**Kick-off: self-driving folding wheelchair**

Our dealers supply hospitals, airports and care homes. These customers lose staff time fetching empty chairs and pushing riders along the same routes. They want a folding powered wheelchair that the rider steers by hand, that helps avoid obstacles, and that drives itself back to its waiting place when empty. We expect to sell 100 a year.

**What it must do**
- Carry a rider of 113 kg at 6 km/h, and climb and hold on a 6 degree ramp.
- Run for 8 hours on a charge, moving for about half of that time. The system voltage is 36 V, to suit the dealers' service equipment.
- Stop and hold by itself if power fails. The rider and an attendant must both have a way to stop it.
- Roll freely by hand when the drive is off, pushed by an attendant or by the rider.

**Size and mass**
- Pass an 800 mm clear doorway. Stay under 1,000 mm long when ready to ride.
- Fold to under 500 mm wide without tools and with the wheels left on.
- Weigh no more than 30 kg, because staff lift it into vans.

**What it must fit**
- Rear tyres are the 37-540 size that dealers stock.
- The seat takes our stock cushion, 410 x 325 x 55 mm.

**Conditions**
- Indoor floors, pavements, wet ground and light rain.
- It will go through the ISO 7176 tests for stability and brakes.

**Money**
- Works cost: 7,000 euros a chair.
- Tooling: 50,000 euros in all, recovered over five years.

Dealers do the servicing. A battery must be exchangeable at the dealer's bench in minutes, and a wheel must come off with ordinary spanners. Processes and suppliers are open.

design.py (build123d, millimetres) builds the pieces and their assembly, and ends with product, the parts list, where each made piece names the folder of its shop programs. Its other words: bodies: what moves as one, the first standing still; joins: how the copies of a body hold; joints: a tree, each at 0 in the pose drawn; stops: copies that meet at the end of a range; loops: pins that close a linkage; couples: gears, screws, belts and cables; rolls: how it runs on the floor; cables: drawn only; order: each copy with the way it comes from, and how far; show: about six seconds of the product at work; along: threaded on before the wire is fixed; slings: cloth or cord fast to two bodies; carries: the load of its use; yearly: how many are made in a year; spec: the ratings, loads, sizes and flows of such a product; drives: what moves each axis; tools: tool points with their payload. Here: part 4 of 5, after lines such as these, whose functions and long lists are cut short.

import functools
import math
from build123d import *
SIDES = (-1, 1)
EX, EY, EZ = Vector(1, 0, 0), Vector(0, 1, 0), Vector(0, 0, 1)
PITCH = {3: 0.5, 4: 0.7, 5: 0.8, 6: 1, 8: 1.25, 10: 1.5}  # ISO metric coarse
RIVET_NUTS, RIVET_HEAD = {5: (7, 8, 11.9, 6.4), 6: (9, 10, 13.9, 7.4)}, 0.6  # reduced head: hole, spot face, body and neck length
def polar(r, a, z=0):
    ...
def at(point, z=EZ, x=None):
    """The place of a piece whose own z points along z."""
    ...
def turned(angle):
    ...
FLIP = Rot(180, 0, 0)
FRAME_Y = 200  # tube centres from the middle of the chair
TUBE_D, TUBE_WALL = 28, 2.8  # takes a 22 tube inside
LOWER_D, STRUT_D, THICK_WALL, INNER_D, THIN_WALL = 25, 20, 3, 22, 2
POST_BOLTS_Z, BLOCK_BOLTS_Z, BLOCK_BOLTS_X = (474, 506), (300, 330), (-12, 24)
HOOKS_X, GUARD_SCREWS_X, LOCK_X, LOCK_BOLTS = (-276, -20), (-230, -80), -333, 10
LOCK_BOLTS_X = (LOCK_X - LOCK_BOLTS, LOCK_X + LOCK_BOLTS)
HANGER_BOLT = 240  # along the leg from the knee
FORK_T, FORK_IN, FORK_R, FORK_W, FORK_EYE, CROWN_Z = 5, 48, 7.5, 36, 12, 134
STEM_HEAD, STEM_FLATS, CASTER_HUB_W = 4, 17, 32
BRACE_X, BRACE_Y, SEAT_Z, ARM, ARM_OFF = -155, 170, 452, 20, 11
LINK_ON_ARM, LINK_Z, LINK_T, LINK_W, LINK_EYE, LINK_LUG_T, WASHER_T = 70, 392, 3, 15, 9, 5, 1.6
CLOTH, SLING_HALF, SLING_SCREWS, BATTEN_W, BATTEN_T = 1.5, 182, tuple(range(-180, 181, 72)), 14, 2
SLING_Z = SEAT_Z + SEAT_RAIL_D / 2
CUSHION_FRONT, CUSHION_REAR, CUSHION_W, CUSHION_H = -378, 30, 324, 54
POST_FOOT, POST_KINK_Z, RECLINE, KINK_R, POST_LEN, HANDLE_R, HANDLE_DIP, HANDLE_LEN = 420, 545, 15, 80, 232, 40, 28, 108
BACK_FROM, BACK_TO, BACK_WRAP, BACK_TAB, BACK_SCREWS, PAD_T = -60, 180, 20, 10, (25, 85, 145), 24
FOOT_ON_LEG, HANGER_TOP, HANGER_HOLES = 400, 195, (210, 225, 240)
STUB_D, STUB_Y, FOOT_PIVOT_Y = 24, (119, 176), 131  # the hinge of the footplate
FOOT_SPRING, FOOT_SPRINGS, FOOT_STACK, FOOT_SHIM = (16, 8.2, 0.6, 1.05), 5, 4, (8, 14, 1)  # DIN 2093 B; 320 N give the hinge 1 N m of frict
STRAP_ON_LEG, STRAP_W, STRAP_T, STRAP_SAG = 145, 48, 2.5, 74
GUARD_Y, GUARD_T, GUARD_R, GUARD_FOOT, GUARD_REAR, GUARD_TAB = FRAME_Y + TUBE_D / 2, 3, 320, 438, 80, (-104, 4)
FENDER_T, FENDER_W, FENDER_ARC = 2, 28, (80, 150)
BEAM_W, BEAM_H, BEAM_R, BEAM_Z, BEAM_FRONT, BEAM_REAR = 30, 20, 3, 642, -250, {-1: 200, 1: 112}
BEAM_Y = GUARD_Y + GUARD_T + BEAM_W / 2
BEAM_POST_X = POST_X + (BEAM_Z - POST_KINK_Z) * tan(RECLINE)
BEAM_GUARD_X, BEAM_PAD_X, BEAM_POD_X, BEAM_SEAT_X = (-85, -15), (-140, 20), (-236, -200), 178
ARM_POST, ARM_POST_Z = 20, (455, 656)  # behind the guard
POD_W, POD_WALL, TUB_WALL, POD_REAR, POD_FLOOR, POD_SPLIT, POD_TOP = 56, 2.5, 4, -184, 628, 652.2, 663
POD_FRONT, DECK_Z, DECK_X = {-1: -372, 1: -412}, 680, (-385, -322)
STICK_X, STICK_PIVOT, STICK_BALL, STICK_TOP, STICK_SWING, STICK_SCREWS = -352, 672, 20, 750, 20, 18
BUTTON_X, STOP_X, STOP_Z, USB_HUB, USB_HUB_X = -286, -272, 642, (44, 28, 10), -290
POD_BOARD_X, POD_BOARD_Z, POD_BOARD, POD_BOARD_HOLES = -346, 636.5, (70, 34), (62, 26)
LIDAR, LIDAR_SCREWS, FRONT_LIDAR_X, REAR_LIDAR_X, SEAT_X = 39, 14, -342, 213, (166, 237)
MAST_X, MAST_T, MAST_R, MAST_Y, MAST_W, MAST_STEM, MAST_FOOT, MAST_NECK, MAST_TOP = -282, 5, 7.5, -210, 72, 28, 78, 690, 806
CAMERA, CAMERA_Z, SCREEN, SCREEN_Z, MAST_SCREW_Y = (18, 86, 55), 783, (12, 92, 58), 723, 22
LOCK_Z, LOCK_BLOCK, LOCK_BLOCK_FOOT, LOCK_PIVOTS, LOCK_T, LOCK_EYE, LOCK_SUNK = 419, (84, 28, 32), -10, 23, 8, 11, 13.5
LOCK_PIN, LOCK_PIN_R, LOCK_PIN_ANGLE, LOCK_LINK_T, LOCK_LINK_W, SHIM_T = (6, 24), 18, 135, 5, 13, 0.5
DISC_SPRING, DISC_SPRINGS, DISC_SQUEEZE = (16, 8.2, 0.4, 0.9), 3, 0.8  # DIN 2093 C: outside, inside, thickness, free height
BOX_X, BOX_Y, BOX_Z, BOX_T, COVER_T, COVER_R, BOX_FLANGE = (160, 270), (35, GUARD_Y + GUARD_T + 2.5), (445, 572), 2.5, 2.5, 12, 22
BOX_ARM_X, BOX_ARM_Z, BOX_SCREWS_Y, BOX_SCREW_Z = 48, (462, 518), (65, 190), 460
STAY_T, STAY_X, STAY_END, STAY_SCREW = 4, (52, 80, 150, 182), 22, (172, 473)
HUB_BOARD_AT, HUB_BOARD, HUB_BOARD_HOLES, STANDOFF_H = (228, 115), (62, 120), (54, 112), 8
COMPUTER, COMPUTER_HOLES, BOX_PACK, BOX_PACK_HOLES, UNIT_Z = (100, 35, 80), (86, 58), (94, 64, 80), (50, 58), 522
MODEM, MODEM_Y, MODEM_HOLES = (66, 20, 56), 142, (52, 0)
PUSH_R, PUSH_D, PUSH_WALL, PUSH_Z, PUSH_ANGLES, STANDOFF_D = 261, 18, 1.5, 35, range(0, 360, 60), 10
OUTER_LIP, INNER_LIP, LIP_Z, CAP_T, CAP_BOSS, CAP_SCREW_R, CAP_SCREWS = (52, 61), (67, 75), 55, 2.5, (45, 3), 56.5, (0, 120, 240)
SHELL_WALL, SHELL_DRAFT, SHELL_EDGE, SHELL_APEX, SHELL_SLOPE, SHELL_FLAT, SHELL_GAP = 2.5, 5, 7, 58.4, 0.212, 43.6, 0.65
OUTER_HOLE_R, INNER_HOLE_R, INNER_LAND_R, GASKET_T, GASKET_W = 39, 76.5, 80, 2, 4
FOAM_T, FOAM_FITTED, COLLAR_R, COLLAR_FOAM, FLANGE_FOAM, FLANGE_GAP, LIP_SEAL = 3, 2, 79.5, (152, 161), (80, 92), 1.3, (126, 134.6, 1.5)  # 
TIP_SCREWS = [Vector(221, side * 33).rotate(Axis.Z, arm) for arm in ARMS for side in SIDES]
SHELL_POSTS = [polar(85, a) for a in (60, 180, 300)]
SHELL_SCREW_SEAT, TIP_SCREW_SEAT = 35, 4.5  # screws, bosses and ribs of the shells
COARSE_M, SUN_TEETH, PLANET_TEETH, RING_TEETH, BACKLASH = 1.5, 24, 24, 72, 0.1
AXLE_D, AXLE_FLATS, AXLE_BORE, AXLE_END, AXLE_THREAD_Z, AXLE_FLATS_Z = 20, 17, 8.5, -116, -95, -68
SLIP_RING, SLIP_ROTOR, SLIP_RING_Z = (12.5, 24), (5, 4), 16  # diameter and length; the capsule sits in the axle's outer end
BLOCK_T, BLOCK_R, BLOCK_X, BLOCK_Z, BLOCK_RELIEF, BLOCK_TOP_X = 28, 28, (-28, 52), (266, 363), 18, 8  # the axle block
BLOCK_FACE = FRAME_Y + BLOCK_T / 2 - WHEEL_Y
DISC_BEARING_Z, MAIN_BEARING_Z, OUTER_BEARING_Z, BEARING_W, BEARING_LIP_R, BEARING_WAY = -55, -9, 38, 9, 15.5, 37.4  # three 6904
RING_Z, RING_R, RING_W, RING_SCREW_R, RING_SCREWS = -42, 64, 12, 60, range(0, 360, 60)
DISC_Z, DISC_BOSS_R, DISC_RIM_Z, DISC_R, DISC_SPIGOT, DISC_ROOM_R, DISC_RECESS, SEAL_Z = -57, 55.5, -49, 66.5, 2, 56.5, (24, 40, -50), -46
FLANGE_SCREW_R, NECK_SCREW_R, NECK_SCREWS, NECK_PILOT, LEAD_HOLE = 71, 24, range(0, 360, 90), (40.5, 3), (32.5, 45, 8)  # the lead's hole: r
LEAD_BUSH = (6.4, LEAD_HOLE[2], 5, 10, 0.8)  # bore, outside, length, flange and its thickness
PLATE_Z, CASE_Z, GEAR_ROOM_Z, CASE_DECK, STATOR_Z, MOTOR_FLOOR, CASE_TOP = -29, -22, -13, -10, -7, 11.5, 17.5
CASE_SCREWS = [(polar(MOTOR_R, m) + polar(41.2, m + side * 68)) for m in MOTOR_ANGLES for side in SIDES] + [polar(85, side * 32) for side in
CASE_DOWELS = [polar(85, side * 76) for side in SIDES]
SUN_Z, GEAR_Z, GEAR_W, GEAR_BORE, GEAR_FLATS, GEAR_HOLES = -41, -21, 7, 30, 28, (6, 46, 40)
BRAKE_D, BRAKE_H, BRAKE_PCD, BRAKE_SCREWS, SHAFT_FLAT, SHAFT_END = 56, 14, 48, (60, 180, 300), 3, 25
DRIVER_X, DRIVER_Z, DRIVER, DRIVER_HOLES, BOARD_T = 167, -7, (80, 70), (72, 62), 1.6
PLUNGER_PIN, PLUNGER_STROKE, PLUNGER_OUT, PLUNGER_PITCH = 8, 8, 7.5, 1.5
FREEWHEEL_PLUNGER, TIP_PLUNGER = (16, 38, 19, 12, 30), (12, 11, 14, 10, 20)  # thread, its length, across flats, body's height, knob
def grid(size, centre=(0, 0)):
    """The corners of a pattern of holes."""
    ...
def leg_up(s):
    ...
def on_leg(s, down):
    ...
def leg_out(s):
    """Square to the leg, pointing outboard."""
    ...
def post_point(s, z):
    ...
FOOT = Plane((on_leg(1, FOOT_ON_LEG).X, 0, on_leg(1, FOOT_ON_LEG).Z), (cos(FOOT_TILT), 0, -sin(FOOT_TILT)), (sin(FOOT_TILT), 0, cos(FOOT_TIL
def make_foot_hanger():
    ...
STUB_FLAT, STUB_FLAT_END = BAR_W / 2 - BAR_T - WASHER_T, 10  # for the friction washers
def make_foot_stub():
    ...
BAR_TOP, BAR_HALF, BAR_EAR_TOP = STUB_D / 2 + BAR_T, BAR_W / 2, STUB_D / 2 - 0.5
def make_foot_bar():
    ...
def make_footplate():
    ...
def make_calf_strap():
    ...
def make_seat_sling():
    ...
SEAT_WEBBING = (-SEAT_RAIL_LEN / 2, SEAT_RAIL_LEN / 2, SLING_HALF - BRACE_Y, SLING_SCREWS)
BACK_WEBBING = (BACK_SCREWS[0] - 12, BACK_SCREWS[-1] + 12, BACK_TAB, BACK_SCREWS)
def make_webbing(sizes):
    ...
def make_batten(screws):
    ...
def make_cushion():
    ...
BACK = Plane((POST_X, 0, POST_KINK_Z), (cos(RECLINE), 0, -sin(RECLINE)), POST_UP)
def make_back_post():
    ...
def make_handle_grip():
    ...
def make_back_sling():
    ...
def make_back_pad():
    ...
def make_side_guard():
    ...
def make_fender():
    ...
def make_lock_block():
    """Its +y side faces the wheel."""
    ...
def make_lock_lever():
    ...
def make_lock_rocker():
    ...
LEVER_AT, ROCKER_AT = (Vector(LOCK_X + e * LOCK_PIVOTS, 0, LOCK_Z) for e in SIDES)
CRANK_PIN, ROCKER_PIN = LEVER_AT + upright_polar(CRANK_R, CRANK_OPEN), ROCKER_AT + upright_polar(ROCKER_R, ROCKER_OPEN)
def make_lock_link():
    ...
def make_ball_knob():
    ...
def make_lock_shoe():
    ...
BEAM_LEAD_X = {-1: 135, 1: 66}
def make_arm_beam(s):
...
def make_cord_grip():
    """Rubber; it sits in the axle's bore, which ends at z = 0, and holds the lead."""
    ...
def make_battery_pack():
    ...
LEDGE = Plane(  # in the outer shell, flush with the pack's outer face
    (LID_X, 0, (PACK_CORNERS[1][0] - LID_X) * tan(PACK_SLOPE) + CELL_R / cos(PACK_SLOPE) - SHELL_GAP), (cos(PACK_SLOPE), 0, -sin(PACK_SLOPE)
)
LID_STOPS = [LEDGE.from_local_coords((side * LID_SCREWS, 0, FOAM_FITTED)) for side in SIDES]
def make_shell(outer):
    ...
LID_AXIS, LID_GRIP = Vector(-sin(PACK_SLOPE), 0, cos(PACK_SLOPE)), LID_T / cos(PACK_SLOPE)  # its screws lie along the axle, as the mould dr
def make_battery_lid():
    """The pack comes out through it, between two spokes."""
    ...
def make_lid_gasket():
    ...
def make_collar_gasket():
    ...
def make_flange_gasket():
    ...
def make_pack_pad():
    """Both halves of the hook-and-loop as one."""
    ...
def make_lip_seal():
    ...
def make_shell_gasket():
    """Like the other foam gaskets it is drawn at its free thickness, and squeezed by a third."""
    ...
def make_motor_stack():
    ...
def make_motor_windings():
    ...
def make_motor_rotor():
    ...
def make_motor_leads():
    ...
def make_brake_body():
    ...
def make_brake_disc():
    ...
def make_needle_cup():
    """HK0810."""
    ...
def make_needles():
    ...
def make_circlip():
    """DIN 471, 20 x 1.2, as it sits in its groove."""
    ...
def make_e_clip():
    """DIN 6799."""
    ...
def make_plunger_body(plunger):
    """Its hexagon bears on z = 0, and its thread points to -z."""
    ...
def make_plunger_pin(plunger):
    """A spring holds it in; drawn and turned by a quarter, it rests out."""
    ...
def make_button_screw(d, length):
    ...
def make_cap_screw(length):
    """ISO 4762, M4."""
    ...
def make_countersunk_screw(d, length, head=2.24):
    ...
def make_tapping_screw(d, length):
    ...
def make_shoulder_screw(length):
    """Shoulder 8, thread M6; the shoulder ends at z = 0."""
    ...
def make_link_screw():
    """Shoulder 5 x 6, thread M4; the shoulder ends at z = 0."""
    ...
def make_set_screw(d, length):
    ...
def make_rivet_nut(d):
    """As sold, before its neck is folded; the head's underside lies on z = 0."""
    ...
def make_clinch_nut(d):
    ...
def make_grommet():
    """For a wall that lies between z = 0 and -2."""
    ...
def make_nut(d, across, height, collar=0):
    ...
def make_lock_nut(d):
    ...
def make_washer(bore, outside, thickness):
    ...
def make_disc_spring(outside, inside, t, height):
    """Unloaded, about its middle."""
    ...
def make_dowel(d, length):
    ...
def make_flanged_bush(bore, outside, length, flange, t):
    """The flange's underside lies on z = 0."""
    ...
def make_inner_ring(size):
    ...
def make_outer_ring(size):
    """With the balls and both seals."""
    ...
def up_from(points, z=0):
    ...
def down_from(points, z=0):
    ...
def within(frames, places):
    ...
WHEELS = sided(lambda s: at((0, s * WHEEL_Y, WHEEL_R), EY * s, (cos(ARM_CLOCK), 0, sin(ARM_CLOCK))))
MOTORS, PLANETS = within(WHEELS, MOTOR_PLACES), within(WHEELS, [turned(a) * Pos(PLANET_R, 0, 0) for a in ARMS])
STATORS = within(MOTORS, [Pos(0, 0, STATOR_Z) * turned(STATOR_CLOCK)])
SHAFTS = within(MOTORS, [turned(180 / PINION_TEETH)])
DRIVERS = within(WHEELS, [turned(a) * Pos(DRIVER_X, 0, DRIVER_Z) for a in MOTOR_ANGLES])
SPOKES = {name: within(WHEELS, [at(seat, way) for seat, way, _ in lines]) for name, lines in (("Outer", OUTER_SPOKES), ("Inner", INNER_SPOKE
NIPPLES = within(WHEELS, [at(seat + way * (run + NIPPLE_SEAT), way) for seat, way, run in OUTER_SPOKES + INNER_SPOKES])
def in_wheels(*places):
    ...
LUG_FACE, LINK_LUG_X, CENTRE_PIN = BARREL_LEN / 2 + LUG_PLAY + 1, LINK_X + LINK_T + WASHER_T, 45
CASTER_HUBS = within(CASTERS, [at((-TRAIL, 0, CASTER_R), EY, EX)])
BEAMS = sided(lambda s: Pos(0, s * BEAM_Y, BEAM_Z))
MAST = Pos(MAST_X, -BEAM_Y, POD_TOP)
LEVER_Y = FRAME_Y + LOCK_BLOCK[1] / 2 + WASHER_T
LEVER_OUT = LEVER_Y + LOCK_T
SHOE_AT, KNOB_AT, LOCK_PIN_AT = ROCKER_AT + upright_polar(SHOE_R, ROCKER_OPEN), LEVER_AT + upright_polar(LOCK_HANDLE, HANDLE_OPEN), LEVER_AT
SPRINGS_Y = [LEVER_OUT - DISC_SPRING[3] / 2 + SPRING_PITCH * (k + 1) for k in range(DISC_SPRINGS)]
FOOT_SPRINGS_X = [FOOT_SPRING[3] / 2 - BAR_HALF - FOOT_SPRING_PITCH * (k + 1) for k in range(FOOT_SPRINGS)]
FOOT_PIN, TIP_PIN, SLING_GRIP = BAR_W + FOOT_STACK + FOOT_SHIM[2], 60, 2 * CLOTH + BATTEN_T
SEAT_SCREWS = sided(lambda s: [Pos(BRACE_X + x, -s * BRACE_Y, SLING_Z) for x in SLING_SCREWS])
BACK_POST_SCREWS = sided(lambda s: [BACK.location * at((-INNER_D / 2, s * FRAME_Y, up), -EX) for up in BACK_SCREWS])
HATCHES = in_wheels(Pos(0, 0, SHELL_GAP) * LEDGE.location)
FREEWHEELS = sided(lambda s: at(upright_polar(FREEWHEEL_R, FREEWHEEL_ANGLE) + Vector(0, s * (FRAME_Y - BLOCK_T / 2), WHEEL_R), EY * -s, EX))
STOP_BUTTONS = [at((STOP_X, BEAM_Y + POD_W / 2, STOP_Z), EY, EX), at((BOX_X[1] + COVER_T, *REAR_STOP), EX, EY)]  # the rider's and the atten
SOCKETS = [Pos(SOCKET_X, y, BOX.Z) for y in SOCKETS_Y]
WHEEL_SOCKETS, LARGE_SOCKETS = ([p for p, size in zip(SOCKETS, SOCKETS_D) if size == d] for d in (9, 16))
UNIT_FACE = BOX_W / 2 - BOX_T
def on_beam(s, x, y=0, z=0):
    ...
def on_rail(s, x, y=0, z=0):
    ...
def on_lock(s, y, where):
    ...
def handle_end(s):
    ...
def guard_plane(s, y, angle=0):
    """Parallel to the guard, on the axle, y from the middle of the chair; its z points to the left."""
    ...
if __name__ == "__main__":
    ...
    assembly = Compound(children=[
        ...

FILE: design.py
        *[p * at(EZ * e * CASTER_HUB_W / 2, EZ * -e) * make_outer_ring("608") for p in CASTER_HUBS for e in SIDES],  # Caster bearing outer
        *[p * at(EZ * e * (FORK_IN / 2 + FORK_T), EZ * e) * make_washer(5.3, 15, 1) for p in CASTER_HUBS for e in SIDES],  # Caster washer
        *[p * at(EZ * e * (FORK_IN / 2 + FORK_T + 1), EZ * e) * make_button_screw(5, 12) for p in CASTER_HUBS for e in SIDES],  # Caster screw
        # footrest
        *[at(on_leg(s, FOOT_ON_LEG), leg_up(s), leg_out(s)) * make_foot_hanger() for s in SIDES],  # Foot hanger
        *[at(FOOT.origin + EY * s * FOOT_PIVOT_Y, EY * s, FOOT.x_dir) * make_foot_stub() for s in SIDES],  # Foot stub
        *[at(on_leg(s, HANGER_BOLT) + leg_out(s) * TUBE_D / 2, leg_out(s)) * make_button_screw(6, 40) for s in SIDES],  # Hanger bolt
        *[at(on_leg(s, HANGER_BOLT) - leg_out(s) * TUBE_D / 2, -leg_out(s)) * make_lock_nut(6) for s in SIDES],  # Hanger nut
        FOOT.location * make_foot_bar(),  # Foot bar-1
        FOOT.location * Pos(0, 0, BAR_TOP) * make_footplate(),  # Footplate-1
        FOOT.location * at((BAR_HALF, FOOT_PIVOT_Y, 0), -EX) * make_shoulder_screw(FOOT_PIN),  # Foot screw-1
        *[FOOT.location * at((e * STUB_FLAT, FOOT_PIVOT_Y, 0), EX * e) * make_washer(8.4, 16, WASHER_T) for e in SIDES],  # Foot friction washer
        *[FOOT.location * at((x, FOOT_PIVOT_Y, 0), EX * -(-1) ** k) * make_disc_spring(*FOOT_SPRING) for k, x in enumerate(FOOT_SPRINGS_X)],  # Foot spring
        FOOT.location * at((-BAR_HALF - FOOT_STACK, FOOT_PIVOT_Y, 0), -EX) * make_washer(*FOOT_SHIM),  # Foot shim-1
        FOOT.location * at((BAR_HALF, FOOT_PIVOT_Y, 0), EX) * make_washer(6.4, 12, WASHER_T),  # Foot washer-1
        FOOT.location * at((BAR_HALF + WASHER_T, FOOT_PIVOT_Y, 0), EX) * make_lock_nut(6),  # Foot nut-1
        FOOT.offset((on_leg(1, STRAP_ON_LEG) - FOOT.origin).dot(FOOT.z_dir)).location * make_calf_strap(),  # Calf strap-1
        # seat and back
        Pos(BRACE_X, 0, SLING_Z) * make_seat_sling(),  # Seat sling-1
        *[at((BRACE_X, -s * BRACE_Y, SLING_Z + CLOTH), EZ, EX * -s) * make_webbing(SEAT_WEBBING) for s in SIDES],  # Seat webbing

        *[Pos(BRACE_X, -s * BRACE_Y, SLING_Z + 2 * CLOTH) * make_batten(SLING_SCREWS) for s in SIDES],  # Sling batten
        *[p * Pos(0, 0, -RIVET_HEAD) * make_rivet_nut(5) for p in SEAT_SCREWS],  # Seat rivet nut
        *[p * Pos(0, 0, SLING_GRIP) * make_button_screw(5, 20) for p in SEAT_SCREWS],  # Seat screw
        Pos((CUSHION_FRONT + CUSHION_REAR) / 2, 0, SLING_Z + CLOTH) * make_cushion(),  # Cushion-1
        *[Pos(post_point(s, POST_KINK_Z)) * make_back_post() for s in SIDES],  # Back post
        *[handle_end(s) * make_handle_grip() for s in SIDES],  # Handle grip
        BACK.location * make_back_sling(),  # Back sling-1
        *[BACK.location * at((-INNER_D / 2 - CLOTH, s * FRAME_Y, 0), -EX, EZ) * make_webbing(BACK_WEBBING) for s in SIDES],  # Back webbing
        *[BACK.location * at((-INNER_D / 2 - 2 * CLOTH, s * FRAME_Y, 0), -EX, EZ) * make_batten(BACK_SCREWS) for s in SIDES],  # Back batten
        *[p * Pos(0, 0, -RIVET_HEAD) * make_rivet_nut(5) for p in BACK_POST_SCREWS],  # Back rivet nut
        *[p * Pos(0, 0, SLING_GRIP) * make_button_screw(5, 20) for p in BACK_POST_SCREWS],  # Back screw
        BACK.location * make_back_pad(),  # Back pad-1
        # guards and parking locks
        *[guard_plane(s, GUARD_Y + GUARD_T * (s > 0)) * make_side_guard() for s in SIDES],  # Side guard
        *[guard_plane(s, GUARD_Y + GUARD_T + FENDER_W * (s > 0), FENDER_ARC[0]) * make_fender() for s in SIDES],  # Fender
        *[at(on_rail(s, x, TUBE_D / 2 - RIVET_HEAD), EY * s) * make_rivet_nut(5) for s in SIDES for x in GUARD_SCREWS_X],  # Guard rivet nut
        *[at(on_rail(s, x, TUBE_D / 2 + GUARD_T), EY * s) * make_button_screw(5, 16) for s in SIDES for x in GUARD_SCREWS_X],  # Guard screw
        *[at(post_point(-1, z) - EY * (TUBE_D / 2 + GUARD_T), -EY) * make_button_screw(6, 40) for z in POST_BOLTS_Z],  # Post bolt
        *[at(post_point(1, z) + EY * (TUBE_D / 2 + GUARD_T + BOX_T), EY) * make_button_screw(6, 50) for z in POST_BOLTS_Z],  # Box bolt
        *[at(post_point(s, z) - EY * s * (TUBE_D / 2 + STAY_T * (s > 0)), EY * -s) * make_lock_nut(6) for s in SIDES for z in POST_BOLTS_Z],  # Post nut
        *[at((LOCK_X, s * FRAME_Y, LOCK_Z), EZ, EX * s) * make_lock_block() for s in SIDES],  # Lock block
        *[Pos(on_rail(s, x, z=TUBE_D / 2)) * make_button_screw(6, 40) for s in SIDES for x in LOCK_BOLTS_X],  # Lock screw
        *[at(on_lock(s, LEVER_OUT - LOCK_PIN[1], LOCK_PIN_AT), EY * s) * make_dowel(*LOCK_PIN) for s in SIDES],  # Lock pin
        *[at(on_lock(s, LEVER_Y + LOCK_T / 2, LEVER_AT), -EY, EX) * make_lock_lever() for s in SIDES],  # Lock lever
        *[at(on_lock(s, LEVER_Y + LOCK_T / 2, ROCKER_AT), -EY, EX) * make_lock_rocker() for s in SIDES],  # Lock rocker
        *[at(on_lock(s, LEVER_Y - WASHER_T, p), EY * s) * make_washer(8.4, 16, WASHER_T) for s in SIDES for p in (LEVER_AT, ROCKER_AT)],  # Lever washer
        *[at(on_lock(s, y, p), EY * s * (-1) ** k) * make_disc_spring(*DISC_SPRING) for s in SIDES for p in (LEVER_AT, ROCKER_AT) for k, y in enumerate(SPRINGS_Y)],  # Disc spring
        *[at(on_lock(s, LEVER_Y - WASHER_T - LOCK_SUNK, p), EY * s) * make_shoulder_screw(25) for s in SIDES for p in (LEVER_AT, ROCKER_AT)],  # Lever screw
        *[at(on_lock(s, LEVER_OUT + SHIM_T + LOCK_LINK_T / 2, CRANK_PIN), -EY, ROCKER_PIN - CRANK_PIN) * make_lock_link() for s in SIDES],  # Lock link
        *[at(on_lock(s, LEVER_OUT, p), EY * s) * make_washer(5, 10, SHIM_T) for s in SIDES for p in (CRANK_PIN, ROCKER_PIN)],  # Lock shim
        *[at(on_lock(s, LEVER_OUT, p), EY * s) * make_link_screw() for s in SIDES for p in (CRANK_PIN, ROCKER_PIN)],  # Lock link screw
        *[at(on_lock(s, LEVER_Y, KNOB_AT), EY * -s) * make_set_screw(6, 16) for s in SIDES],  # Knob stud
        *[at(on_lock(s, LEVER_OUT, KNOB_AT), EY * s) * make_ball_knob() for s in SIDES],  # Lock knob
        *[at(on_lock(s, LEVER_OUT, SHOE_AT), EY * s) * make_lock_shoe() for s in SIDES],  # Lock shoe
        *[at(on_lock(s, LEVER_Y, SHOE_AT), EY * -s) * make_button_screw(6, 20) for s in SIDES],  # Shoe screw
        # armrests
        BEAMS[0] * make_arm_beam(-1),  # Left beam-1
        BEAMS[1] * make_arm_beam(1),  # Right beam-1
        at(on_beam(1, BEAM_REAR[1]), EX, EY) * make_box_plug(BEAM_W, BEAM_H, 13),  # Beam plug-1
        *[at((BEAM_POST_X, s * FRAME_Y, BEAM_Z), EY * s, BACK.x_dir) * make_post_saddle() for s in SIDES],  # Post saddle
        *[at((BEAM_POST_X, s * (FRAME_Y - INNER_D / 2), BEAM_Z), EY * -s) * make_button_screw(6, 45) for s in SIDES],  # Beam post bolt
        *[at((BEAM_GUARD_X[1], s * GUARD_Y, BEAM_Z), EY * -s) * make_button_screw(6, 20) for s in SIDES],  # Beam guard bolt
        *[at((BEAM_GUARD_X[0], s * (GUARD_Y - ARM_POST), BEAM_Z), EY * -s) * make_button_screw(6, 40) for s in SIDES],  # Arm post bolt
        *[at(on_beam(s, x, RIVET_HEAD - BEAM_W / 2), EY * -s) * make_rivet_nut(6) for s in SIDES for x in (*BEAM_GUARD_X, BEAM_POST_X)],  # Beam rivet nut
        *[at(on_beam(s, BEAM_LEAD_X[s], z=-BEAM_H / 2), -EZ) * make_grommet() for s in SIDES],  # Beam grommet
        *[p * Pos(0, 0, BEAM_H / 2) * make_arm_pad() for p in BEAMS],  # Arm pad
        *[at(on_beam(s, x, z=BEAM_H / 2 - THIN_WALL), -EZ) * make_button_screw(5, 8) for s in SIDES for x in BEAM_PAD_X],  # Pad screw
        BEAMS[0] * make_pod_tub(-1),  # Sensor tub-1
        BEAMS[0] * make_pod_lid(-1),  # Sensor lid-1
        BEAMS[1] * make_pod_tub(1),  # Joystick tub-1
        BEAMS[1] * make_pod_lid(1),  # Joystick lid-1
        Pos(0, BEAM_Y, POD_SPLIT) * make_pod_gasket(),  # Pod gasket-1
        Pos(0, -BEAM_Y, POD_SPLIT) * make_pod_gasket(-1),  # Sensor gasket-1
        *[at((x, s * BEAM_Y, POD_FLOOR), -EZ) * make_washer(5.3, 15, 1) for s in SIDES for x in BEAM_POD_X],  # Pod washer
        *[at((x, BEAM_Y, POD_FLOOR - 1), -EZ) * make_button_screw(5, 16) for x in BEAM_POD_X],  # Pod bolt
        *[Pos(on_beam(1, x, z=THIN_WALL - BEAM_H / 2)) * make_lock_nut(5) for x in BEAM_POD_X],  # Pod nut
        *[at((x, s * BEAM_Y + y, POD_SPLIT - 3), -EZ) * make_tapping_screw(2.9, 9.5) for s in SIDES for x, y in pod_screws(s)],  # Pod screw
        # joystick pod
        Pos(STICK_X, BEAM_Y, STICK_PIVOT) * make_joystick_base(),  # Joystick base-1
        Pos(STICK_X, BEAM_Y, STICK_PIVOT) * make_joystick_lever(),  # Joystick lever-1
        *[p * make_button_screw(3, 8) for p in up_from(grid((2 * STICK_SCREWS,) * 2, (STICK_X, BEAM_Y)), DECK_Z)],  # Joystick screw
        Pos(BUTTON_X, BEAM_Y, POD_TOP) * make_power_button(),  # Power button-1
        at((BUTTON_X, BEAM_Y, POD_TOP - POD_WALL), -EZ) * make_panel_nut(12),  # Power button nut-1
        *[p * make_stop_body() for p in STOP_BUTTONS],  # Stop button body
        *[p * make_stop_head() for p in STOP_BUTTONS],  # Stop button head
        *[p * Pos(0, 0, -wall) * FLIP * make_panel_nut(16) for p, wall in zip(STOP_BUTTONS, (TUB_WALL, COVER_T))],  # Stop button nut
        Pos(POD_BOARD_X, BEAM_Y, POD_BOARD_Z) * make_board(POD_BOARD, POD_BOARD_HOLES),  # Joystick board-1
        *[p * make_tapping_screw(2.9, 8) for p in up_from(grid(POD_BOARD_HOLES, (POD_BOARD_X, BEAM_Y)), POD_BOARD_Z + BOARD_T)],  # Pod board screw
        # sensors
        at((FRONT_LIDAR_X, -BEAM_Y, POD_FLOOR), -EZ, EX) * make_lidar(),  # Lidar-1
        Pos(on_beam(-1, REAR_LIDAR_X, z=BEAM_H / 2 + 3)) * make_lidar(),  # Lidar-2
        *[Pos(FRONT_LIDAR_X, -BEAM_Y + e * LIDAR_SCREWS, POD_FLOOR + TUB_WALL) * make_button_screw(3, 10) for e in SIDES],  # Front lidar screw
        *[at(on_beam(-1, REAR_LIDAR_X, e * LIDAR_SCREWS, BEAM_H / 2), -EZ) * make_button_screw(3, 8) for e in SIDES],  # Rear lidar screw
        BEAMS[0] * make_lidar_seat(),  # Lidar seat-1
        Pos(on_beam(-1, BEAM_SEAT_X, z=BEAM_H / 2 + 3)) * make_button_screw(5, 35),  # Lidar seat bolt-1
        at(on_beam(-1, BEAM_SEAT_X, z=-BEAM_H / 2 - 3), -EZ) * make_lock_nut(5),  # Lidar seat nut-1
        Pos(USB_HUB_X, -BEAM_Y, POD_FLOOR + TUB_WALL) * make_usb_hub(),  # USB hub-1
        MAST * make_mast(),  # Mast-1
        *[Pos(x, -BEAM_Y, POD_TOP + MAST_T) * make_button_screw(5, 50) for x in BEAM_POD_X],  # Mast bolt
        *[at((x, -BEAM_Y, POD_FLOOR - 1), -EZ) * make_lock_nut(5) for x in BEAM_POD_X],  # Mast nut
        Pos(LID_HOLE[0], LID_HOLE[1] - BEAM_Y, POD_TOP - POD_WALL + THIN_WALL) * make_grommet(),  # Lid grommet-1
        Pos(MAST_X, MAST_Y, CAMERA_Z) * make_camera(),  # Camera-1
        *[at((MAST_X - CAMERA[0], MAST_Y + CAMERA[1] / 2 - 12, CAMERA_Z + 17 * k), -EX) * make_camera_lens() for k in (-1, 0, 1)],  # Camera lens
        *[at((MAST_X + MAST_T, MAST_Y + e * MAST_SCREW_Y, CAMERA_Z), EX) * make_button_screw(3, 10) for e in SIDES],  # Camera screw
        Pos(MAST_X + MAST_T, MAST_Y, SCREEN_Z) * make_screen(),  # Screen-1
        *[at((MAST_X, MAST_Y + e * MAST_SCREW_Y, SCREEN_Z), -EX) * make_button_screw(3, 10) for e in SIDES],  # Screen screw
        # computer box
        Pos(BOX) * make_box_chassis(),  # Box chassis-1
        Pos(BOX) * make_box_cover(),  # Box cover-1
        *[Pos(BOX) * at((0, s * UNIT_FACE, 0), EY * -s, EX * s) * make_box_gasket() for s in SIDES],  # Box gasket
        *[Pos(BOX) * at((e * (BOX_L / 2 - BOX_T), y, z), EX * -e) * make_clinch_nut(4) for e in SIDES for y, z in COVER_SCREW_SPOTS],  # Cover nut
        *[Pos(BOX) * at((e * (BOX_L / 2 + COVER_T), y, z), EX * e) * make_button_screw(4, 8) for e in SIDES for y, z in COVER_SCREW_SPOTS],  # Cover screw
        Pos(0, 0, BOX_ARM_Z[0]) * make_box_stay(),  # Box stay-1
        at((STAY_SCREW[0], BOX_Y[0] + BOX_T, STAY_SCREW[1]), EY) * make_clinch_nut(6),  # Stay nut-1
        at((STAY_SCREW[0], BOX_Y[0] - STAY_T, STAY_SCREW[1]), -EY) * make_button_screw(6, 12),  # Stay screw-1
        *[Pos(BOX) * p * make_standoff() for p in up_from(HUB_BOARD_SPOTS)],  # Board standoff
        Pos(*HUB_BOARD_AT, BOX.Z + STANDOFF_H) * make_board(HUB_BOARD, HUB_BOARD_HOLES),  # Interface board-1
        *[Pos(BOX) * p * make_button_screw(3, 6) for p in up_from(HUB_BOARD_SPOTS, STANDOFF_H + BOARD_T)],  # Interface screw
        Pos(BOX.X, BOX.Y + UNIT_FACE, UNIT_Z) * make_cased_unit(COMPUTER, COMPUTER_HOLES, 8),  # Computer-1
        Pos(BOX.X, BOX.Y - UNIT_FACE, UNIT_Z) * turned(180) * make_cased_unit(BOX_PACK, BOX_PACK_HOLES),  # Box pack-1
        at((BOX.X, MODEM_Y, BOX_Z[1] - COVER_T), -EY, EX) * make_cased_unit(MODEM, MODEM_HOLES),  # Modem-1
        *[Pos(BOX) * p * make_button_screw(3, 8) for p in up_from(MODEM_SPOTS, BOX_H)],  # Modem screw
        *[Pos(BOX) * at((x, s * BOX_W / 2, z), EY * s) * make_button_screw(3, 8) for s in SIDES for x, z in UNIT_SPOTS[s]],  # Unit screw
        *[p * make_socket(16) for p in LARGE_SOCKETS],  # Socket
        *[p * Pos(0, 0, BOX_T) * make_panel_nut(16) for p in LARGE_SOCKETS],  # Socket nut
        *[p * make_cable_plug(16) for p in LARGE_SOCKETS[1:]],  # Cable plug
        *[p * make_socket(9) for p in WHEEL_SOCKETS],  # Wheel socket
        *[p * Pos(0, 0, BOX_T) * make_panel_nut(9) for p in WHEEL_SOCKETS],  # Wheel socket nut
        *[p * make_cable_plug(9) for p in WHEEL_SOCKETS],  # Wheel plug
        SOCKETS[0] * make_socket_cap(),  # Socket cap-1
        # motor wheels: what stands still
        *[p * make_axle() for p in WHEELS],  # Axle
        *[p * make_axle_spacer() for p in in_wheels(BLOCK_FACE)],  # Axle spacer
        *[p * FLIP * make_washer(*AXLE_WASHER) for p in in_wheels(BLOCK_FACE - BLOCK_T)],  # Axle washer
        *[p * FLIP * make_nut(16, 24, 14.8) for p in in_wheels(BLOCK_FACE - BLOCK_T - AXLE_WASHER[2])],  # Axle nut
        *[p * make_cord_grip() for p in in_wheels(AXLE_END)],  # Cord grip
        *[p * make_circlip() for p in in_wheels(*CLIPS_Z)],  # Circlip
        *[p * make_slip_ring() for p in in_wheels(SLIP_RING_Z)],  # Slip ring
        *[p * make_inner_ring("6904") for p in in_wheels(MAIN_BEARING_Z)],  # Drive bearing inner
        *[p * make_inner_ring("6904") for p in in_wheels(OUTER_BEARING_Z)],  # Cap bearing inner
        *[p * make_inner_ring("6904") for p in in_wheels(DISC_BEARING_Z)],  # Disc bearing inner
        *[p * make_outer_ring("6904") for p in in_wheels(DISC_BEARING_Z)],  # Disc bearing outer
        *[p * make_reaction_disc() for p in WHEELS],  # Reaction disc
        *[p * turned(-180 / RING_TEETH) * make_ring_gear() for p in in_wheels(RING_Z)],  # Ring gear
        *[p * make_button_screw(4, 16) for p in in_wheels(*down_from([polar(RING_SCREW_R, a) for a in RING_SCREWS], DISC_RIM_Z))],  # Ring screw
        *[p * make_lip_seal() for p in in_wheels(SEAL_Z)],  # Lip seal
        *[p * make_plunger_body(FREEWHEEL_PLUNGER) for p in FREEWHEELS],  # Freewheel body
        *[p * make_plunger_pin(FREEWHEEL_PLUNGER) for p in FREEWHEELS],  # Freewheel pin
        # motor wheels: hub and housing
        *[p * make_motor_case() for p in WHEELS],  # Motor case
        *[p * make_carrier_plate() for p in WHEELS],  # Carrier plate
        *[p * make_countersunk_screw(4, 16) for p in in_wheels(*down_from(CASE_SCREWS, PLATE_Z))],  # Case screw
        *[p * make_dowel(4, 12) for p in in_wheels(*up_from(CASE_DOWELS, CASE_Z - 5))],  # Case dowel
        *[p * make_planet_pin() for p in PLANETS],  # Planet pin
        *[p * Pos(0, 0, THRUST_Z) * make_washer(*THRUST_WASHER) for p in PLANETS],  # Planet washer
        *[p * Pos(0, 0, THRUST_Z - E_CLIP[2]) * make_e_clip() for p in PLANETS],  # Planet clip
        *[p * Pos(0, 0, NEEDLE_Z) * make_needles() for p in PLANETS],  # Planet needles
        *[p * make_motor_stack() for p in STATORS],  # Motor stack
        *[p * make_motor_windings() for p in STATORS],  # Motor windings
        *[p * make_motor_leads() for p in STATORS],  # Motor leads
        *[p * Pos(0, 0, MOTOR_FLOOR) * make_outer_ring("688") for p in MOTORS],  # Shaft bearing outer
        *[p * Pos(0, 0, CASE_Z - 5) * make_outer_ring("696") for p in MOTORS],  # Pinion bearing outer
        *[p * Pos(0, 0, CASE_TOP) * make_brake_body() for p in MOTORS],  # Brake body
        *[p * make_button_screw(3, 20) for p in in_wheels(*up_from(BRAKE_SPOTS, CASE_TOP + BRAKE_H))],  # Brake screw
        *[p * FLIP * make_shell(False) for p in in_wheels(-SHELL_GAP)],  # Inner shell
        *[p * make_shell(True) for p in in_wheels(SHELL_GAP)],  # Outer shell
        *[p * make_shell_gasket() for p in in_wheels(-GASKET_T / 2)],  # Shell gasket
        *[p * make_cap_screw(20) for p in in_wheels(*down_from(SHELL_POSTS, -SHELL_SCREW_SEAT))],  # Inner shell screw
        *[p * make_cap_screw(25) for p in in_wheels(*up_from(SHELL_POSTS, SHELL_SCREW_SEAT))],  # Outer shell screw
        *[p * make_tapping_screw(2.9, 13) for p in in_wheels(*down_from(TIP_SCREWS, -TIP_SCREW_SEAT))],  # Tip screw
        *[p * make_battery_pack() for p in WHEELS],  # Battery pack
        *[p * FLIP * Pos(0, 0, SHELL_GAP) * LEDGE.location * make_pack_pad() for p in WHEELS],  # Pack pad
        *[p * Pos(0, 0, (FOAM_FITTED - FOAM_T) / 2) * make_lid_gasket() for p in HATCHES],  # Lid gasket
        *[p * Pos(0, 0, FOAM_FITTED) * make_battery_lid() for p in HATCHES],  # Battery lid
        *[p * make_countersunk_screw(3, 10, 2) for p in in_wheels(*[Pos(p + EZ * (SHELL_GAP + LID_GRIP - 0.1)) for p in LID_STOPS])],  # Lid screw
        *[p * make_collar_gasket() for p in in_wheels(PLATE_Z - FOAM_T)],  # Collar gasket
        *[p * make_flange_gasket() for p in in_wheels(*[z - GASKET_T / 2 for z in (OUTER_WEB[0] - FLANGE_GAP / 2, OUTER_WEB[1] + FLANGE_GAP / 2)])],  # Flange gasket
        *[p * make_flanged_bush(*LEAD_BUSH) for p in in_wheels(Pos(polar(*LEAD_HOLE[:2], OUTER_WEB[1])))],  # Lead bush
        *[p * make_board(DRIVER, DRIVER_HOLES) for p in DRIVERS],  # Driver board
        *[p * make_tapping_screw(2.9, 8) for p in within(DRIVERS, up_from(grid(DRIVER_HOLES), BOARD_T))],  # Driver screw
        # motor wheels: the gear train
        *[p * make_pinion_shaft() for p in SHAFTS],  # Pinion shaft
        *[p * make_rotor_hub() for p in MOTORS],  # Rotor hub
        *[p * make_motor_rotor() for p in STATORS],  # Motor rotor
        *[p * Pos(0, 0, MOTOR_FLOOR) * make_inner_ring("688") for p in MOTORS],  # Shaft bearing inner
        *[p * Pos(0, 0, CASE_Z - 5) * make_inner_ring("696") for p in MOTORS],  # Pinion bearing inner
        *[p * Pos(0, 0, CASE_TOP) * make_brake_disc() for p in SHAFTS],  # Brake disc
        *[p * make_sun_gear() for p in WHEELS],  # Sun gear
        *[p * make_collecting_gear() for p in in_wheels(GEAR_Z)],  # Collecting gear
        *[p * make_flanged_bush(20, SUN_BORE, 11.5, 30, 1.5) for p in in_wheels(Pos(0, 0, SUN_Z) * FLIP, SUN_TOP)],  # Sun bush
        *[p * Pos(0, 0, PLANET_Z) * turned(180 / PLANET_TEETH) * make_planet_gear() for p in PLANETS],  # Planet gear
        *[p * Pos(0, 0, NEEDLE_Z) * make_needle_cup() for p in PLANETS],  # Planet bearing cup
        # motor wheels: flanges, spokes and rim
        *[p * make_drive_flange() for p in WHEELS],  # Drive flange
        *[p * make_countersunk_screw(4, 16) for p in in_wheels(*up_from(FLANGE_SPOTS, CASE_Z - FLANGE_SCREW_SUNK))],  # Flange screw
        *[p * make_dowel(4, 12) for p in in_wheels(*down_from(FLANGE_DOWELS, PLATE_Z + 5))],  # Flange dowel
        *[p * make_outer_ring("6904") for p in in_wheels(MAIN_BEARING_Z)],  # Drive bearing outer
        *[p * make_outer_ring("6904") for p in in_wheels(OUTER_BEARING_Z)],  # Cap bearing outer
        *[p * make_slip_rotor() for p in in_wheels(SLIP_RING_Z)],  # Slip rotor
        *[p * make_cap_screw(40) for p in in_wheels(*up_from(NECK_SPOTS, OUTER_WEB[1]))],  # Neck screw
        *[p * make_outer_flange() for p in WHEELS],  # Outer flange
        *[p * make_hub_cap() for p in in_wheels(LIP_Z)],  # Hub cap
        *[p * make_countersunk_screw(3, 10) for p in in_wheels(*up_from([polar(CAP_SCREW_R, a) for a in CAP_SCREWS], LIP_Z + CAP_T))],  # Cap screw
        *[p * make_spoke(OUTER_SPOKES[0][2]) for p in SPOKES["Outer"]],  # Outer spoke
        *[p * make_spoke(INNER_SPOKES[0][2]) for p in SPOKES["Inner"]],  # Inner spoke
        *[p * make_nipple() for p in NIPPLES],  # Nipple
        *[p * make_rim() for p in WHEELS],  # Rim
        *[p * make_rim_tape() for p in WHEELS],  # Rim tape
        *[p * make_tyre() for p in WHEELS],  # Tyre
        *[p * make_push_rim() for p in in_wheels(PUSH_Z)],  # Push rim
        *[p * make_rim_standoff() for p in in_wheels(*[turned(a) * Pos(PUSH_R, 0, RIM_HALF) for a in PUSH_ANGLES])],  # Rim standoff
        *[p * make_button_screw(5, 35) for p in in_wheels(*down_from([polar(PUSH_R, a) for a in PUSH_ANGLES], -RIM_HALF))],  # Push rim screw
    ])


# ================================================================ the product
SIDE = {-1: "left", 1: "right"}
PIECES, EACH = {}, {}


def made(material, finish, **names):
    """names: each piece with its number of copies."""
    for key, count in names.items():
        name = key.replace("_", " ")
        PIECES[name], EACH[name] = {"folder": key.lower(), "material": material, "finish": finish}, count


def bought(what, more={}, **names):
    for key, count in names.items():
        name = key.replace("_", " ")
        PIECES[name], EACH[name] = {"bought": what, **more}, count


def unit(material, finish, grams, *threads, **more):
    return {"material": material, "finish": finish, "grams": grams, **({"threads": list(threads)} if threads else {}), **more}


def thread(male, d, pitch, start, end):
    return {"male": male, "d": d, "pitch": pitch, "from": list(Vector(start)), "to": list(Vector(end))}


def m3_holes(points, way):
    return [thread(False, 3, 0.5, p, Vector(p) + way * 7) for p in points]


def shoulder_screw(length, **names):
    bought(f"shoulder screw 8 x {length}, M6, ISO 7379, 12.9", unit("alloy steel 12.9", "blackened steel", round(7.2 + 0.39 * length, 1), thread(True, 6, 1, EZ * -2.6, EZ * -11)), **names)


ALU, SHEET, STEEL, BLACK, DARK = "aluminium 6061-T6", "aluminium 5052-H32", "structural steel S355", "black paint", {"finish": "blackened steel"}

made(ALU, BLACK, Left_front_tube=1, Right_front_tube=1, Left_lower_rail=1, Right_lower_rail=1, Left_strut=1, Right_strut=1, Rear_tube=2, Caster_housing=2, Pivot_lug=4, Link_lug=2)
made(ALU, BLACK, Seat_hook=4, Arm_post=2, Tip_socket=2)
made(ALU, BLACK, Axle_block=2, Brace_arm=2, Seat_rail=2, Pivot_barrel=2, Foot_hanger=2, Foot_stub=2, Foot_bar=1, Lock_block=2, Left_beam=1, Right_beam=1, Rim=2)
made(SHEET, BLACK, Footplate=1, Sling_batten=2, Back_batten=2, Side_guard=2, Fender=2, Mast=1, Box_chassis=1, Box_stay=1, Battery_lid=2)
made(STEEL, BLACK, Folding_link=2, Caster_fork=2, Back_post=2, Lock_lever=2, Lock_rocker=2, Lock_link=2)
made("steel C45", "blackened steel", Stem_spacer=2, Stem_sleeve=2, Caster_axle=2, Wheel_spacer=4, Wheel_sleeve=2, Axle_spacer=2)
made("alloy steel 42CrMo4", "blackened steel", Caster_stem=2)
made("PA12", "black plastic", Post_saddle=2, Sensor_tub=1, Sensor_lid=1, Joystick_tub=1, Joystick_lid=1, Lidar_seat=1)
made("fabric", "black fabric", Seat_sling=1, Back_sling=1, Seat_webbing=2, Back_webbing=2)
made("alloy steel 42CrMo4", "steel", Axle=2, Pinion_shaft=4, Sun_gear=2)
made("steel C45", "steel", Collecting_gear=2, Planet_gear=6, Ring_gear=2)
made(ALU, "aluminium", Motor_case=2, Carrier_plate=2, Rotor_hub=4, Outer_flange=2, Hub_cap=2, Push_rim=2, Rim_standoff=12)
made(ALU, "black anodised aluminium", Drive_flange=2, Lock_shoe=2, Tip_arm=2)
made("aluminium 7075-T6", "black anodised aluminium", Reaction_disc=2)
made("bearing steel 100Cr6", "ground steel", Planet_pin=6)
made("ABS V0", "black plastic", Inner_shell=2, Outer_shell=2, Box_cover=1)
made("foam", "black rubber", Shell_gasket=2, Lid_gasket=2, Collar_gasket=2, Flange_gasket=4, Box_gasket=2, Pod_gasket=1, Sensor_gasket=1)  # closed-cell EPDM
made("rubber NBR", "black rubber", Lip_seal=2)
made("FR4", "green", Driver_board=4, Joystick_board=1, Interface_board=1)
PIECES["Axle"]["threads"] = [thread(True, *AXLE_THREAD, EZ * AXLE_END, EZ * (AXLE_THREAD_Z - 2.5))]

# Screws that end in tapped metal or a rivet nut have a nylon locking patch; the catalogue's names don't say so
bought("ISO7380 M3x6", DARK, Interface_screw=4)
bought("ISO7380 M3x8", DARK, Joystick_screw=4, Rear_lidar_screw=2, Unit_screw=8, Modem_screw=2)
bought("ISO7380 M3x10", DARK, Front_lidar_screw=2, Camera_screw=2, Screen_screw=2)
bought("ISO7380 M3x20", Brake_screw=12)
bought("ISO7380 M4x8", DARK, Cover_screw=4)
bought("ISO7380 M5x8", DARK, Pad_screw=4)
bought("ISO7380 M5x12", Caster_screw=4)
bought("ISO7380 M5x16", DARK, Pod_bolt=2, Guard_screw=4)
bought("ISO7380 M5x20", DARK, Seat_screw=12, Back_screw=6)
bought("ISO7380 M5x35", DARK, Lidar_seat_bolt=1, Push_rim_screw=12)
bought("ISO7380 M5x50", DARK, Mast_bolt=2)
bought("ISO7380 M6x12", DARK, Stay_screw=1)
bought("ISO7380 M6x20", DARK, Shoe_screw=2, Beam_guard_bolt=2)
bought("ISO7380 M6x35", DARK, Block_rail_screw=4)
bought("ISO7380 M6x40", DARK, Block_post_screw=4, Hanger_bolt=2, Lock_screw=4, Post_bolt=2, Arm_post_bolt=2)
bought("ISO7380 M6x45", DARK, Beam_post_bolt=2)
bought("ISO7380 M6x50", DARK, Box_bolt=2)
bought("ISO4026 M6x16", DARK, Knob_stud=2)
bought("ISO7380 M4x16", DARK, Ring_screw=12)
bought("ISO4762 M4x20", DARK, Inner_shell_screw=6)
bought("ISO4762 M4x25", DARK, Outer_shell_screw=6)
bought("ISO4762 M4x40", Neck_screw=8)
bought("ISO10642 M3x10", Cap_screw=6)
bought("ISO10642 M4x16", Case_screw=12, Flange_screw=12)
bought("TAPPING 2.9x8", Pod_board_screw=4, Driver_screw=16)
bought("TAPPING 2.9x9.5", DARK, Pod_screw=8)
bought("TAPPING 2.9x13", DARK, Tip_screw=12)
bought("countersunk screw for plastics 3 x 10", unit("stainless steel", "blackened steel", 0.5, thread(True, 3, -1.3, EZ * -1.5, EZ * -10)), Lid_screw=4)
bought("ISO4032 M16x1.5", Axle_nut=2)
bought("ISO7040 M5", DARK, Lidar_seat_nut=1, Pod_nut=2, Mast_nut=2)
bought("ISO7040 M6", DARK, Roller_nut=2, Centre_nut=1, Arm_link_nut=2, Lug_link_nut=2, Hanger_nut=2, Foot_nut=1, Post_nut=4)
bought("ISO7040 M10", Stem_nut=2)
bought("CLINCH M4", Cover_nut=4)
bought("CLINCH M6", Stay_nut=1)
for size, grams, names in ((5, 1.64, dict(Guard_rivet_nut=4, Seat_rivet_nut=12, Back_rivet_nut=6)), (6, 3.36, dict(Beam_rivet_nut=6))):
    bought(f"blind rivet nut M{size}, reduced head, sheet 0.5-3, steel", unit("zinc steel", "zinc steel", grams, thread(False, size, PITCH[size], *[EZ * -z for z in RIVET_NUTS[size][:1:-1]])), **names)
bought("ISO7089 M6", DARK, Roller_washer=2, Centre_washer=1, Arm_link_washer=2, Lug_link_washer=2, Foot_washer=1)
bought("ISO7089 M8", DARK, Lever_washer=4)
bought("wedge-locking washer pair M16, 17 x 30.7 x 3.4", unit("hardened steel", "zinc steel", 13), Axle_washer=2)
bought("shim ring 5 x 10 x 0.5, steel, DIN 988", unit("steel", "steel", 0.23), Lock_shim=4)
bought("NYLON M8", {"finish": "black plastic"}, Arm_link_spacer=2, Lug_link_spacer=2, Foot_friction_washer=2, Roller_spacer=4)
bought("disc spring DIN 2093 C, 16 x 8.2 x 0.4, 154 N", unit("spring steel 51CrV4", "blackened steel", 0.47, flexible=True), Disc_spring=4 * DISC_SPRINGS)
bought("disc spring DIN 2093 B, 16 x 8.2 x 0.6, 410 N", unit("spring steel 51CrV4", "blackened steel", 0.7, flexible=True), Foot_spring=FOOT_SPRINGS)
bought("shim ring 8 x 14 x 1, steel, DIN 988", unit("steel", "blackened steel", 0.8), Foot_shim=1)
bought("slotted spring pin ISO 8752 5 x 32, heavy duty", unit("spring steel", "blackened steel", 3), Tip_stop=2)
bought("anti-tip roller 50 x 14, plain bore 8", unit("PA6", "black plastic", 22), Tip_roller=4)
TIP_LOCK = "index plunger M12 x 1.5, pin 8, stroke 8, spring and rest position"
bought(TIP_LOCK, unit("steel", "blackened steel", 13, thread(True, TIP_PLUNGER[0], PLUNGER_PITCH, (0, 0, 0), EZ * -TIP_PLUNGER[1])), Tip_lock_body=2)
bought(TIP_LOCK, unit("hardened steel pin with a PA6 knob", "black plastic", 15), Tip_lock_pin=2)
bought("snap-on cable clip for tube 28, slit eye 12", unit("PA6", "black plastic", 2.5, flexible=True), Cable_clip=2)
bought("large or penny washer ISO7093 M5, 15 x 1, zinc steel", unit("steel", "blackened steel", 1.2), Caster_washer=4, Pod_washer=4)
bought("STANDOFF M3x8", Board_standoff=4)
shoulder_screw(10, Pivot_screw=4, Lug_link_screw=2)
shoulder_screw(25, Arm_link_screw=2, Lever_screw=4)
shoulder_screw(FOOT_PIN, Foot_screw=1)
shoulder_screw(TIP_PIN, Roller_screw=2)
shoulder_screw(CENTRE_PIN, Centre_screw=1)
bought("shoulder screw 5 x 6, M4, 12.9", unit("alloy steel 12.9", "blackened steel", 3.4, thread(True, 4, PITCH[4], EZ * -2, EZ * -8)), Lock_link_screw=4)
bought("ball knob 20 mm, M6, black", unit("phenolic plastic", "black plastic", 5.3, thread(False, 6, 1, (0, 0, 0), EZ * 11)), Lock_knob=2)
bought("hardened dowel pin 4 m6 x 12, steel, ISO 8734", unit("hardened steel, 60 HRC", "ground steel", 1.2), Case_dowel=4, Flange_dowel=4)
bought("hardened dowel pin 6 m6 x 24, steel, ISO 8734", unit("hardened steel, 60 HRC", "ground steel", 5.3), Lock_pin=2)
bought("hardened thrust washer AS 0821, 8 x 21 x 1", unit("hardened spring steel", "bright steel", 2.3), Planet_washer=6)
bought("DIN6799 6", {"flexible": True}, Planet_clip=6)
bought("shaft circlip DIN 471 20 x 1.2, groove 19 x 1.3", unit("spring steel", "blackened spring steel", 1.3, flexible=True), Circlip=4)
bought("flanged plain bush 8 x 10 x 7.5, flange 15, plastic", unit("filled pa6 with solid lubricant", "dark grey plastic", 0.45), Lug_bush=4, Arm_bush=4)
bought("flanged composite bush 20 x 23 x 11.5, flange 30", unit("mild steel strip with sintered bronze and PTFE lining", "tin-plated steel", 12), Sun_bush=4)
bought("BEARING 6001", Stem_bearing_inner=4, Stem_bearing_outer=4)
bought("BEARING 608", Caster_bearing_inner=4, Caster_bearing_outer=4)
bought("BEARING 688", Shaft_bearing_inner=4, Shaft_bearing_outer=4)
bought("BEARING 696", Pinion_bearing_inner=4, Pinion_bearing_outer=4)
bought("deep groove ball bearing 6904-2RS, 20 x 37 x 9", unit("bearing steel 100Cr6", "bright steel", 12), Drive_bearing_inner=2, Cap_bearing_inner=2, Disc_bearing_inner=2)
bought("deep groove ball bearing 6904-2RS, 20 x 37 x 9", unit("bearing steel 100Cr6", "bright steel", 25), Drive_bearing_outer=2, Cap_bearing_outer=2, Disc_bearing_outer=2)
bought("drawn cup needle bearing HK0810, 8 x 12 x 10", unit("case-hardened sheet steel", "bright steel", 1.65), Planet_bearing_cup=6)
bought("drawn cup needle bearing HK0810, 8 x 12 x 10", unit("bearing steel 100Cr6 needles in a steel cage", "bright steel", 1.35), Planet_needles=6)
MOTOR = "frameless torque motor 70 x 10, bore 40, 0.75 N m, Hall sensors"
bought(MOTOR, unit("laminated silicon steel", "steel", 89.2), Motor_stack=4)
bought(MOTOR, unit("copper, potted", "copper", 102.9), Motor_windings=4)
bought(MOTOR, unit("steel ring with neodymium magnets", "nickel", 71.6), Motor_rotor=4)
bought(MOTOR, unit("copper wire in ptfe, glass-epoxy board", "green", 2.9), Motor_leads=4)
BRAKE = "slim spring-applied brake 56 x 14, 1.3 N m, 24 V 5 W"
bought(BRAKE, unit("steel", "zinc steel", 145), Brake_body=4)
bought(BRAKE, unit("steel hub with friction disc", "dark grey plastic", 15), Brake_disc=4)
bought("lithium-ion pack 10S1P 21700, 36 V 5 Ah 25 A, with protection board, thermistor and pull tab", unit("cells in shrink wrap", "#2a5db0 plastic", 780), Battery_pack=2)
bought("cased lithium-ion pack 36 V 5 Ah 3 A, with protection board and thermistor", unit("cells in a PC-ABS V0 case", "black plastic", 900, *m3_holes([(x, 0, z) for x, z in grid(BOX_PACK_HOLES)], -EY)), Box_pack=1)
bought("hook-and-loop pad 50 x 25, self-adhesive", unit("fabric", "black fabric", 2), Pack_pad=2)
SLIP = "capsule slip ring 12.5 x 24, 12 ways, 240 V 2 A"  # four ways each for the bus and ground
bought(SLIP, unit("PBT", "black plastic", 6), Slip_ring=2)
bought(SLIP, unit("PBT with gold-plated rings", "black plastic", 2), Slip_rotor=2)
FREEWHEEL = "index plunger M16 x 1.5, long body, pin 8, stroke 8, spring, rest position and position switch 48 V 0.5 A with a two-pole plug 8 wide"
bought(FREEWHEEL, unit("steel", "blackened steel", 55, thread(True, FREEWHEEL_PLUNGER[0], PLUNGER_PITCH, (0, 0, 0), EZ * -FREEWHEEL_PLUNGER[1])), Freewheel_body=2)
bought(FREEWHEEL, unit("hardened steel pin with a PA6 knob", "black plastic", 32), Freewheel_pin=2)
bought("rubber grommet for a 12 mm hole, 12 x 8, 2 mm panel", unit("rubber", "black rubber", 0.9), Beam_grommet=2, Lid_grommet=1)
bought("nylon cable bush for an 8 mm hole, bore 6.4", unit("PA6", "black plastic", 0.2), Lead_bush=2)
bought("rubber cord grip for hole 8.5, cable 5", unit("rubber EPDM", "black rubber", 1), Cord_grip=2)
bought("rim tape 22-540", unit("rubber", "black rubber", 25), Rim_tape=2)
for kind, lines in (("Outer", OUTER_SPOKES), ("Inner", INNER_SPOKES)):
    tip = lines[0][2] + NIPPLE_SEAT
    bought(f"straight-pull spoke 2.0 x {tip:.0f}", unit("stainless steel wire", "blackened steel", 5, thread(True, 2, 0.45, EZ * (tip - SPOKE_THREAD - 1), EZ * tip), flexible=True), **{f"{kind}_spoke": 2 * len(lines)})
bought("spoke nipple 2.0 x 12", unit("brass", "blackened steel", 1, thread(False, 2, 0.45, EZ * 2.5, EZ * (2.5 - SPOKE_THREAD))), Nipple=36)
bought("wheelchair tyre 37-540 with inner tube and valve", unit("rubber", "#1c1c20 rubber", 640), Tyre=2)
bought("caster wheel 134 x 36, polyurethane on nylon, seats for two 608", unit("PA6", "black plastic", 150), Caster_core=2)
bought("caster wheel 134 x 36, polyurethane on nylon, seats for two 608", unit("polyurethane", "#3c3e40 rubber", 170), Caster_tread=2)
bought("ribbed tube end plug for tube dia. 28", unit("LDPE", "black plastic", 3, flexible=True), Frame_plug=2, Tip_plug=4)
bought("ribbed tube end plug for tube dia. 25", unit("LDPE", "black plastic", 2.5, flexible=True), Rail_plug=4)
bought("ribbed end plug for bore 28, head 38", unit("LDPE", "black plastic", 4, flexible=True), Caster_cap=2)
bought("tube end plug for tube 30 x 20", unit("LDPE", "black plastic", 4), Beam_plug=1)
bought("tube end plug for tube 20 x 20", unit("LDPE", "black plastic", 2.5), Post_plug=2)
bought("push handle grip for tube 22", unit("rubber", "black rubber", 12), Handle_grip=2)
bought("wheelchair cushion 410 x 325 x 55, foam in a cover", unit("foam", "#20261f fabric", 650), Cushion=1)
bought("backrest pad 420 x 260, foam in a cover with hook-and-loop", unit("foam", "black fabric", 300), Back_pad=1)
bought("calf strap 48 wide, webbing with hook-and-loop", unit("fabric", "black fabric", 70), Calf_strap=1)
bought("armrest pad 226 x 35, polyurethane with two M5 inserts", unit("polyurethane", "black plastic", 90, *[thread(False, 5, 0.8, EX * x, EX * x + EZ * 7) for x in BEAM_PAD_X]), Arm_pad=2)
STICK = "Hall-effect joystick, two axes, 20 degrees, spring centred, 5 V, IP65"  # its boot, which seals on the lid, is part of the lever
bought(STICK, unit("PA6-GF30", "black plastic", 60, *m3_holes([(x, y, STICK_FLANGE) for x, y in grid((2 * STICK_SCREWS,) * 2)], -EZ)), Joystick_base=1)
bought(STICK, unit("PA6-GF30", "black plastic", 30), Joystick_lever=1)
bought("latching panel push switch 12 mm, 48 V 1 A", unit("stainless steel", "steel", 8, thread(True, 12, 0.75, (0, 0, 0), EZ * -10)), Power_button=1)
bought("panel nut M12 x 0.75", unit("brass", "nickel", 2, thread(False, 12, 0.75, (0, 0, 0), EZ * 3)), Power_button_nut=1)
STOP = "emergency stop button 16 mm, latching, one break contact, 48 V 1 A"
bought(STOP, unit("PA6", "black plastic", 12, thread(True, 16, 1, (0, 0, 0), EZ * -9)), Stop_button_body=2)
bought(STOP, unit("PA6", "#b01c18 plastic", 6), Stop_button_head=2)
bought("panel nut M16 x 1", unit("brass", "nickel", 3, thread(False, 16, 1, (0, 0, 0), EZ * 3)), Stop_button_nut=2, Socket_nut=3)
bought("panel nut M9 x 0.5", unit("brass", "nickel", 1.5, thread(False, 9, 0.5, (0, 0, 0), EZ * 3)), Wheel_socket_nut=2)
# The charger's socket has 6 pins, the sensors' 5 and the joystick's 7, so that no plug fits another; one name for all three
bought("circular socket GX16, 5 A", unit("zinc", "nickel", 12, thread(True, 16, 1, (0, 0, 0), EZ * 7), thread(True, 16, 1, EZ * -2, EZ * -8)), Socket=3)
bought("circular cable plug GX16, 5 A", unit("zinc", "nickel", 18, thread(False, 16, 1, EZ * -2.5, EZ * -8)), Cable_plug=2)
bought("circular socket M9, 5 pins, 125 V 3 A", unit("brass", "nickel", 5, thread(True, 9, 0.5, (0, 0, 0), EZ * 7), thread(True, 9, 0.5, EZ * -2, EZ * -8)), Wheel_socket=2)
bought("circular cable plug M9, 5 pins, 125 V 3 A", unit("brass", "nickel", 8, thread(False, 9, 0.5, EZ * -2.5, EZ * -8)), Wheel_plug=2)  # passes through the axle's nut and block
bought("screw cap for a GX16 socket", unit("zinc", "nickel", 5, thread(False, 16, 1, EZ * -2.5, EZ * -8.5)), Socket_cap=1)
bought("2D lidar 39 x 39 x 33, 12 m, USB, 5 V 1 W", unit("PC", "black plastic", 47, *m3_holes([EY * e * LIDAR_SCREWS for e in SIDES], EZ)), Lidar=2)
CAMERA_UNIT = "depth camera with three lenses, USB, 5 V 3 W"
bought(CAMERA_UNIT, unit("aluminium", "#8f948c paint", 115, *m3_holes([EY * e * MAST_SCREW_Y for e in SIDES], -EX)), Camera=1)
bought(CAMERA_UNIT, unit("glass", "black plastic", 1), Camera_lens=3)
bought("touch screen 4 inch in a case, USB, 5 V 2 W", unit("PC-ABS", "black plastic", 95, *m3_holes([EY * e * MAST_SCREW_Y for e in SIDES], EX)), Screen=1)
bought("self-powered USB hub, 12 V in, 5 V 3 A out, four ports with JST GH sockets, with foam tape", unit("ABS", "black plastic", 15), USB_hub=1)
bought("fanless navigation computer, 12 V 15 W", unit("aluminium", "dark grey paint", 420, *m3_holes([(x, 0, z) for x, z in grid(COMPUTER_HOLES)], -EY)), Computer=1)
bought("5G modem with antennas, USB, 5 V 4 W", unit("PC-ABS", "black plastic", 90, *m3_holes([(x, 0, z) for x, z in grid(MODEM_HOLES)], -EY)), Modem=1)


def copies(names, s=None, k=None, of=None):
    """The copies of the named pieces: all, those of side s, or of these the k-th share out of so many."""
    out = []
    for name in names.split(", "):
        if name not in EACH:
            out.append(f"{SIDE[s].capitalize()} {name.lower()}-1")
            continue
        numbers = range(1, EACH[name] + 1)
        if s:
            numbers = numbers[len(numbers) // 2:] if s > 0 else numbers[:len(numbers) // 2]
        if k is not None:
            share = len(numbers) // (of or len(numbers))
            numbers = numbers[k * share:(k + 1) * share]
        out += [f"{name}-{n}" for n in numbers]
    return out


def one(name, s=None, k=None):
    return copies(name, s, k)[0]
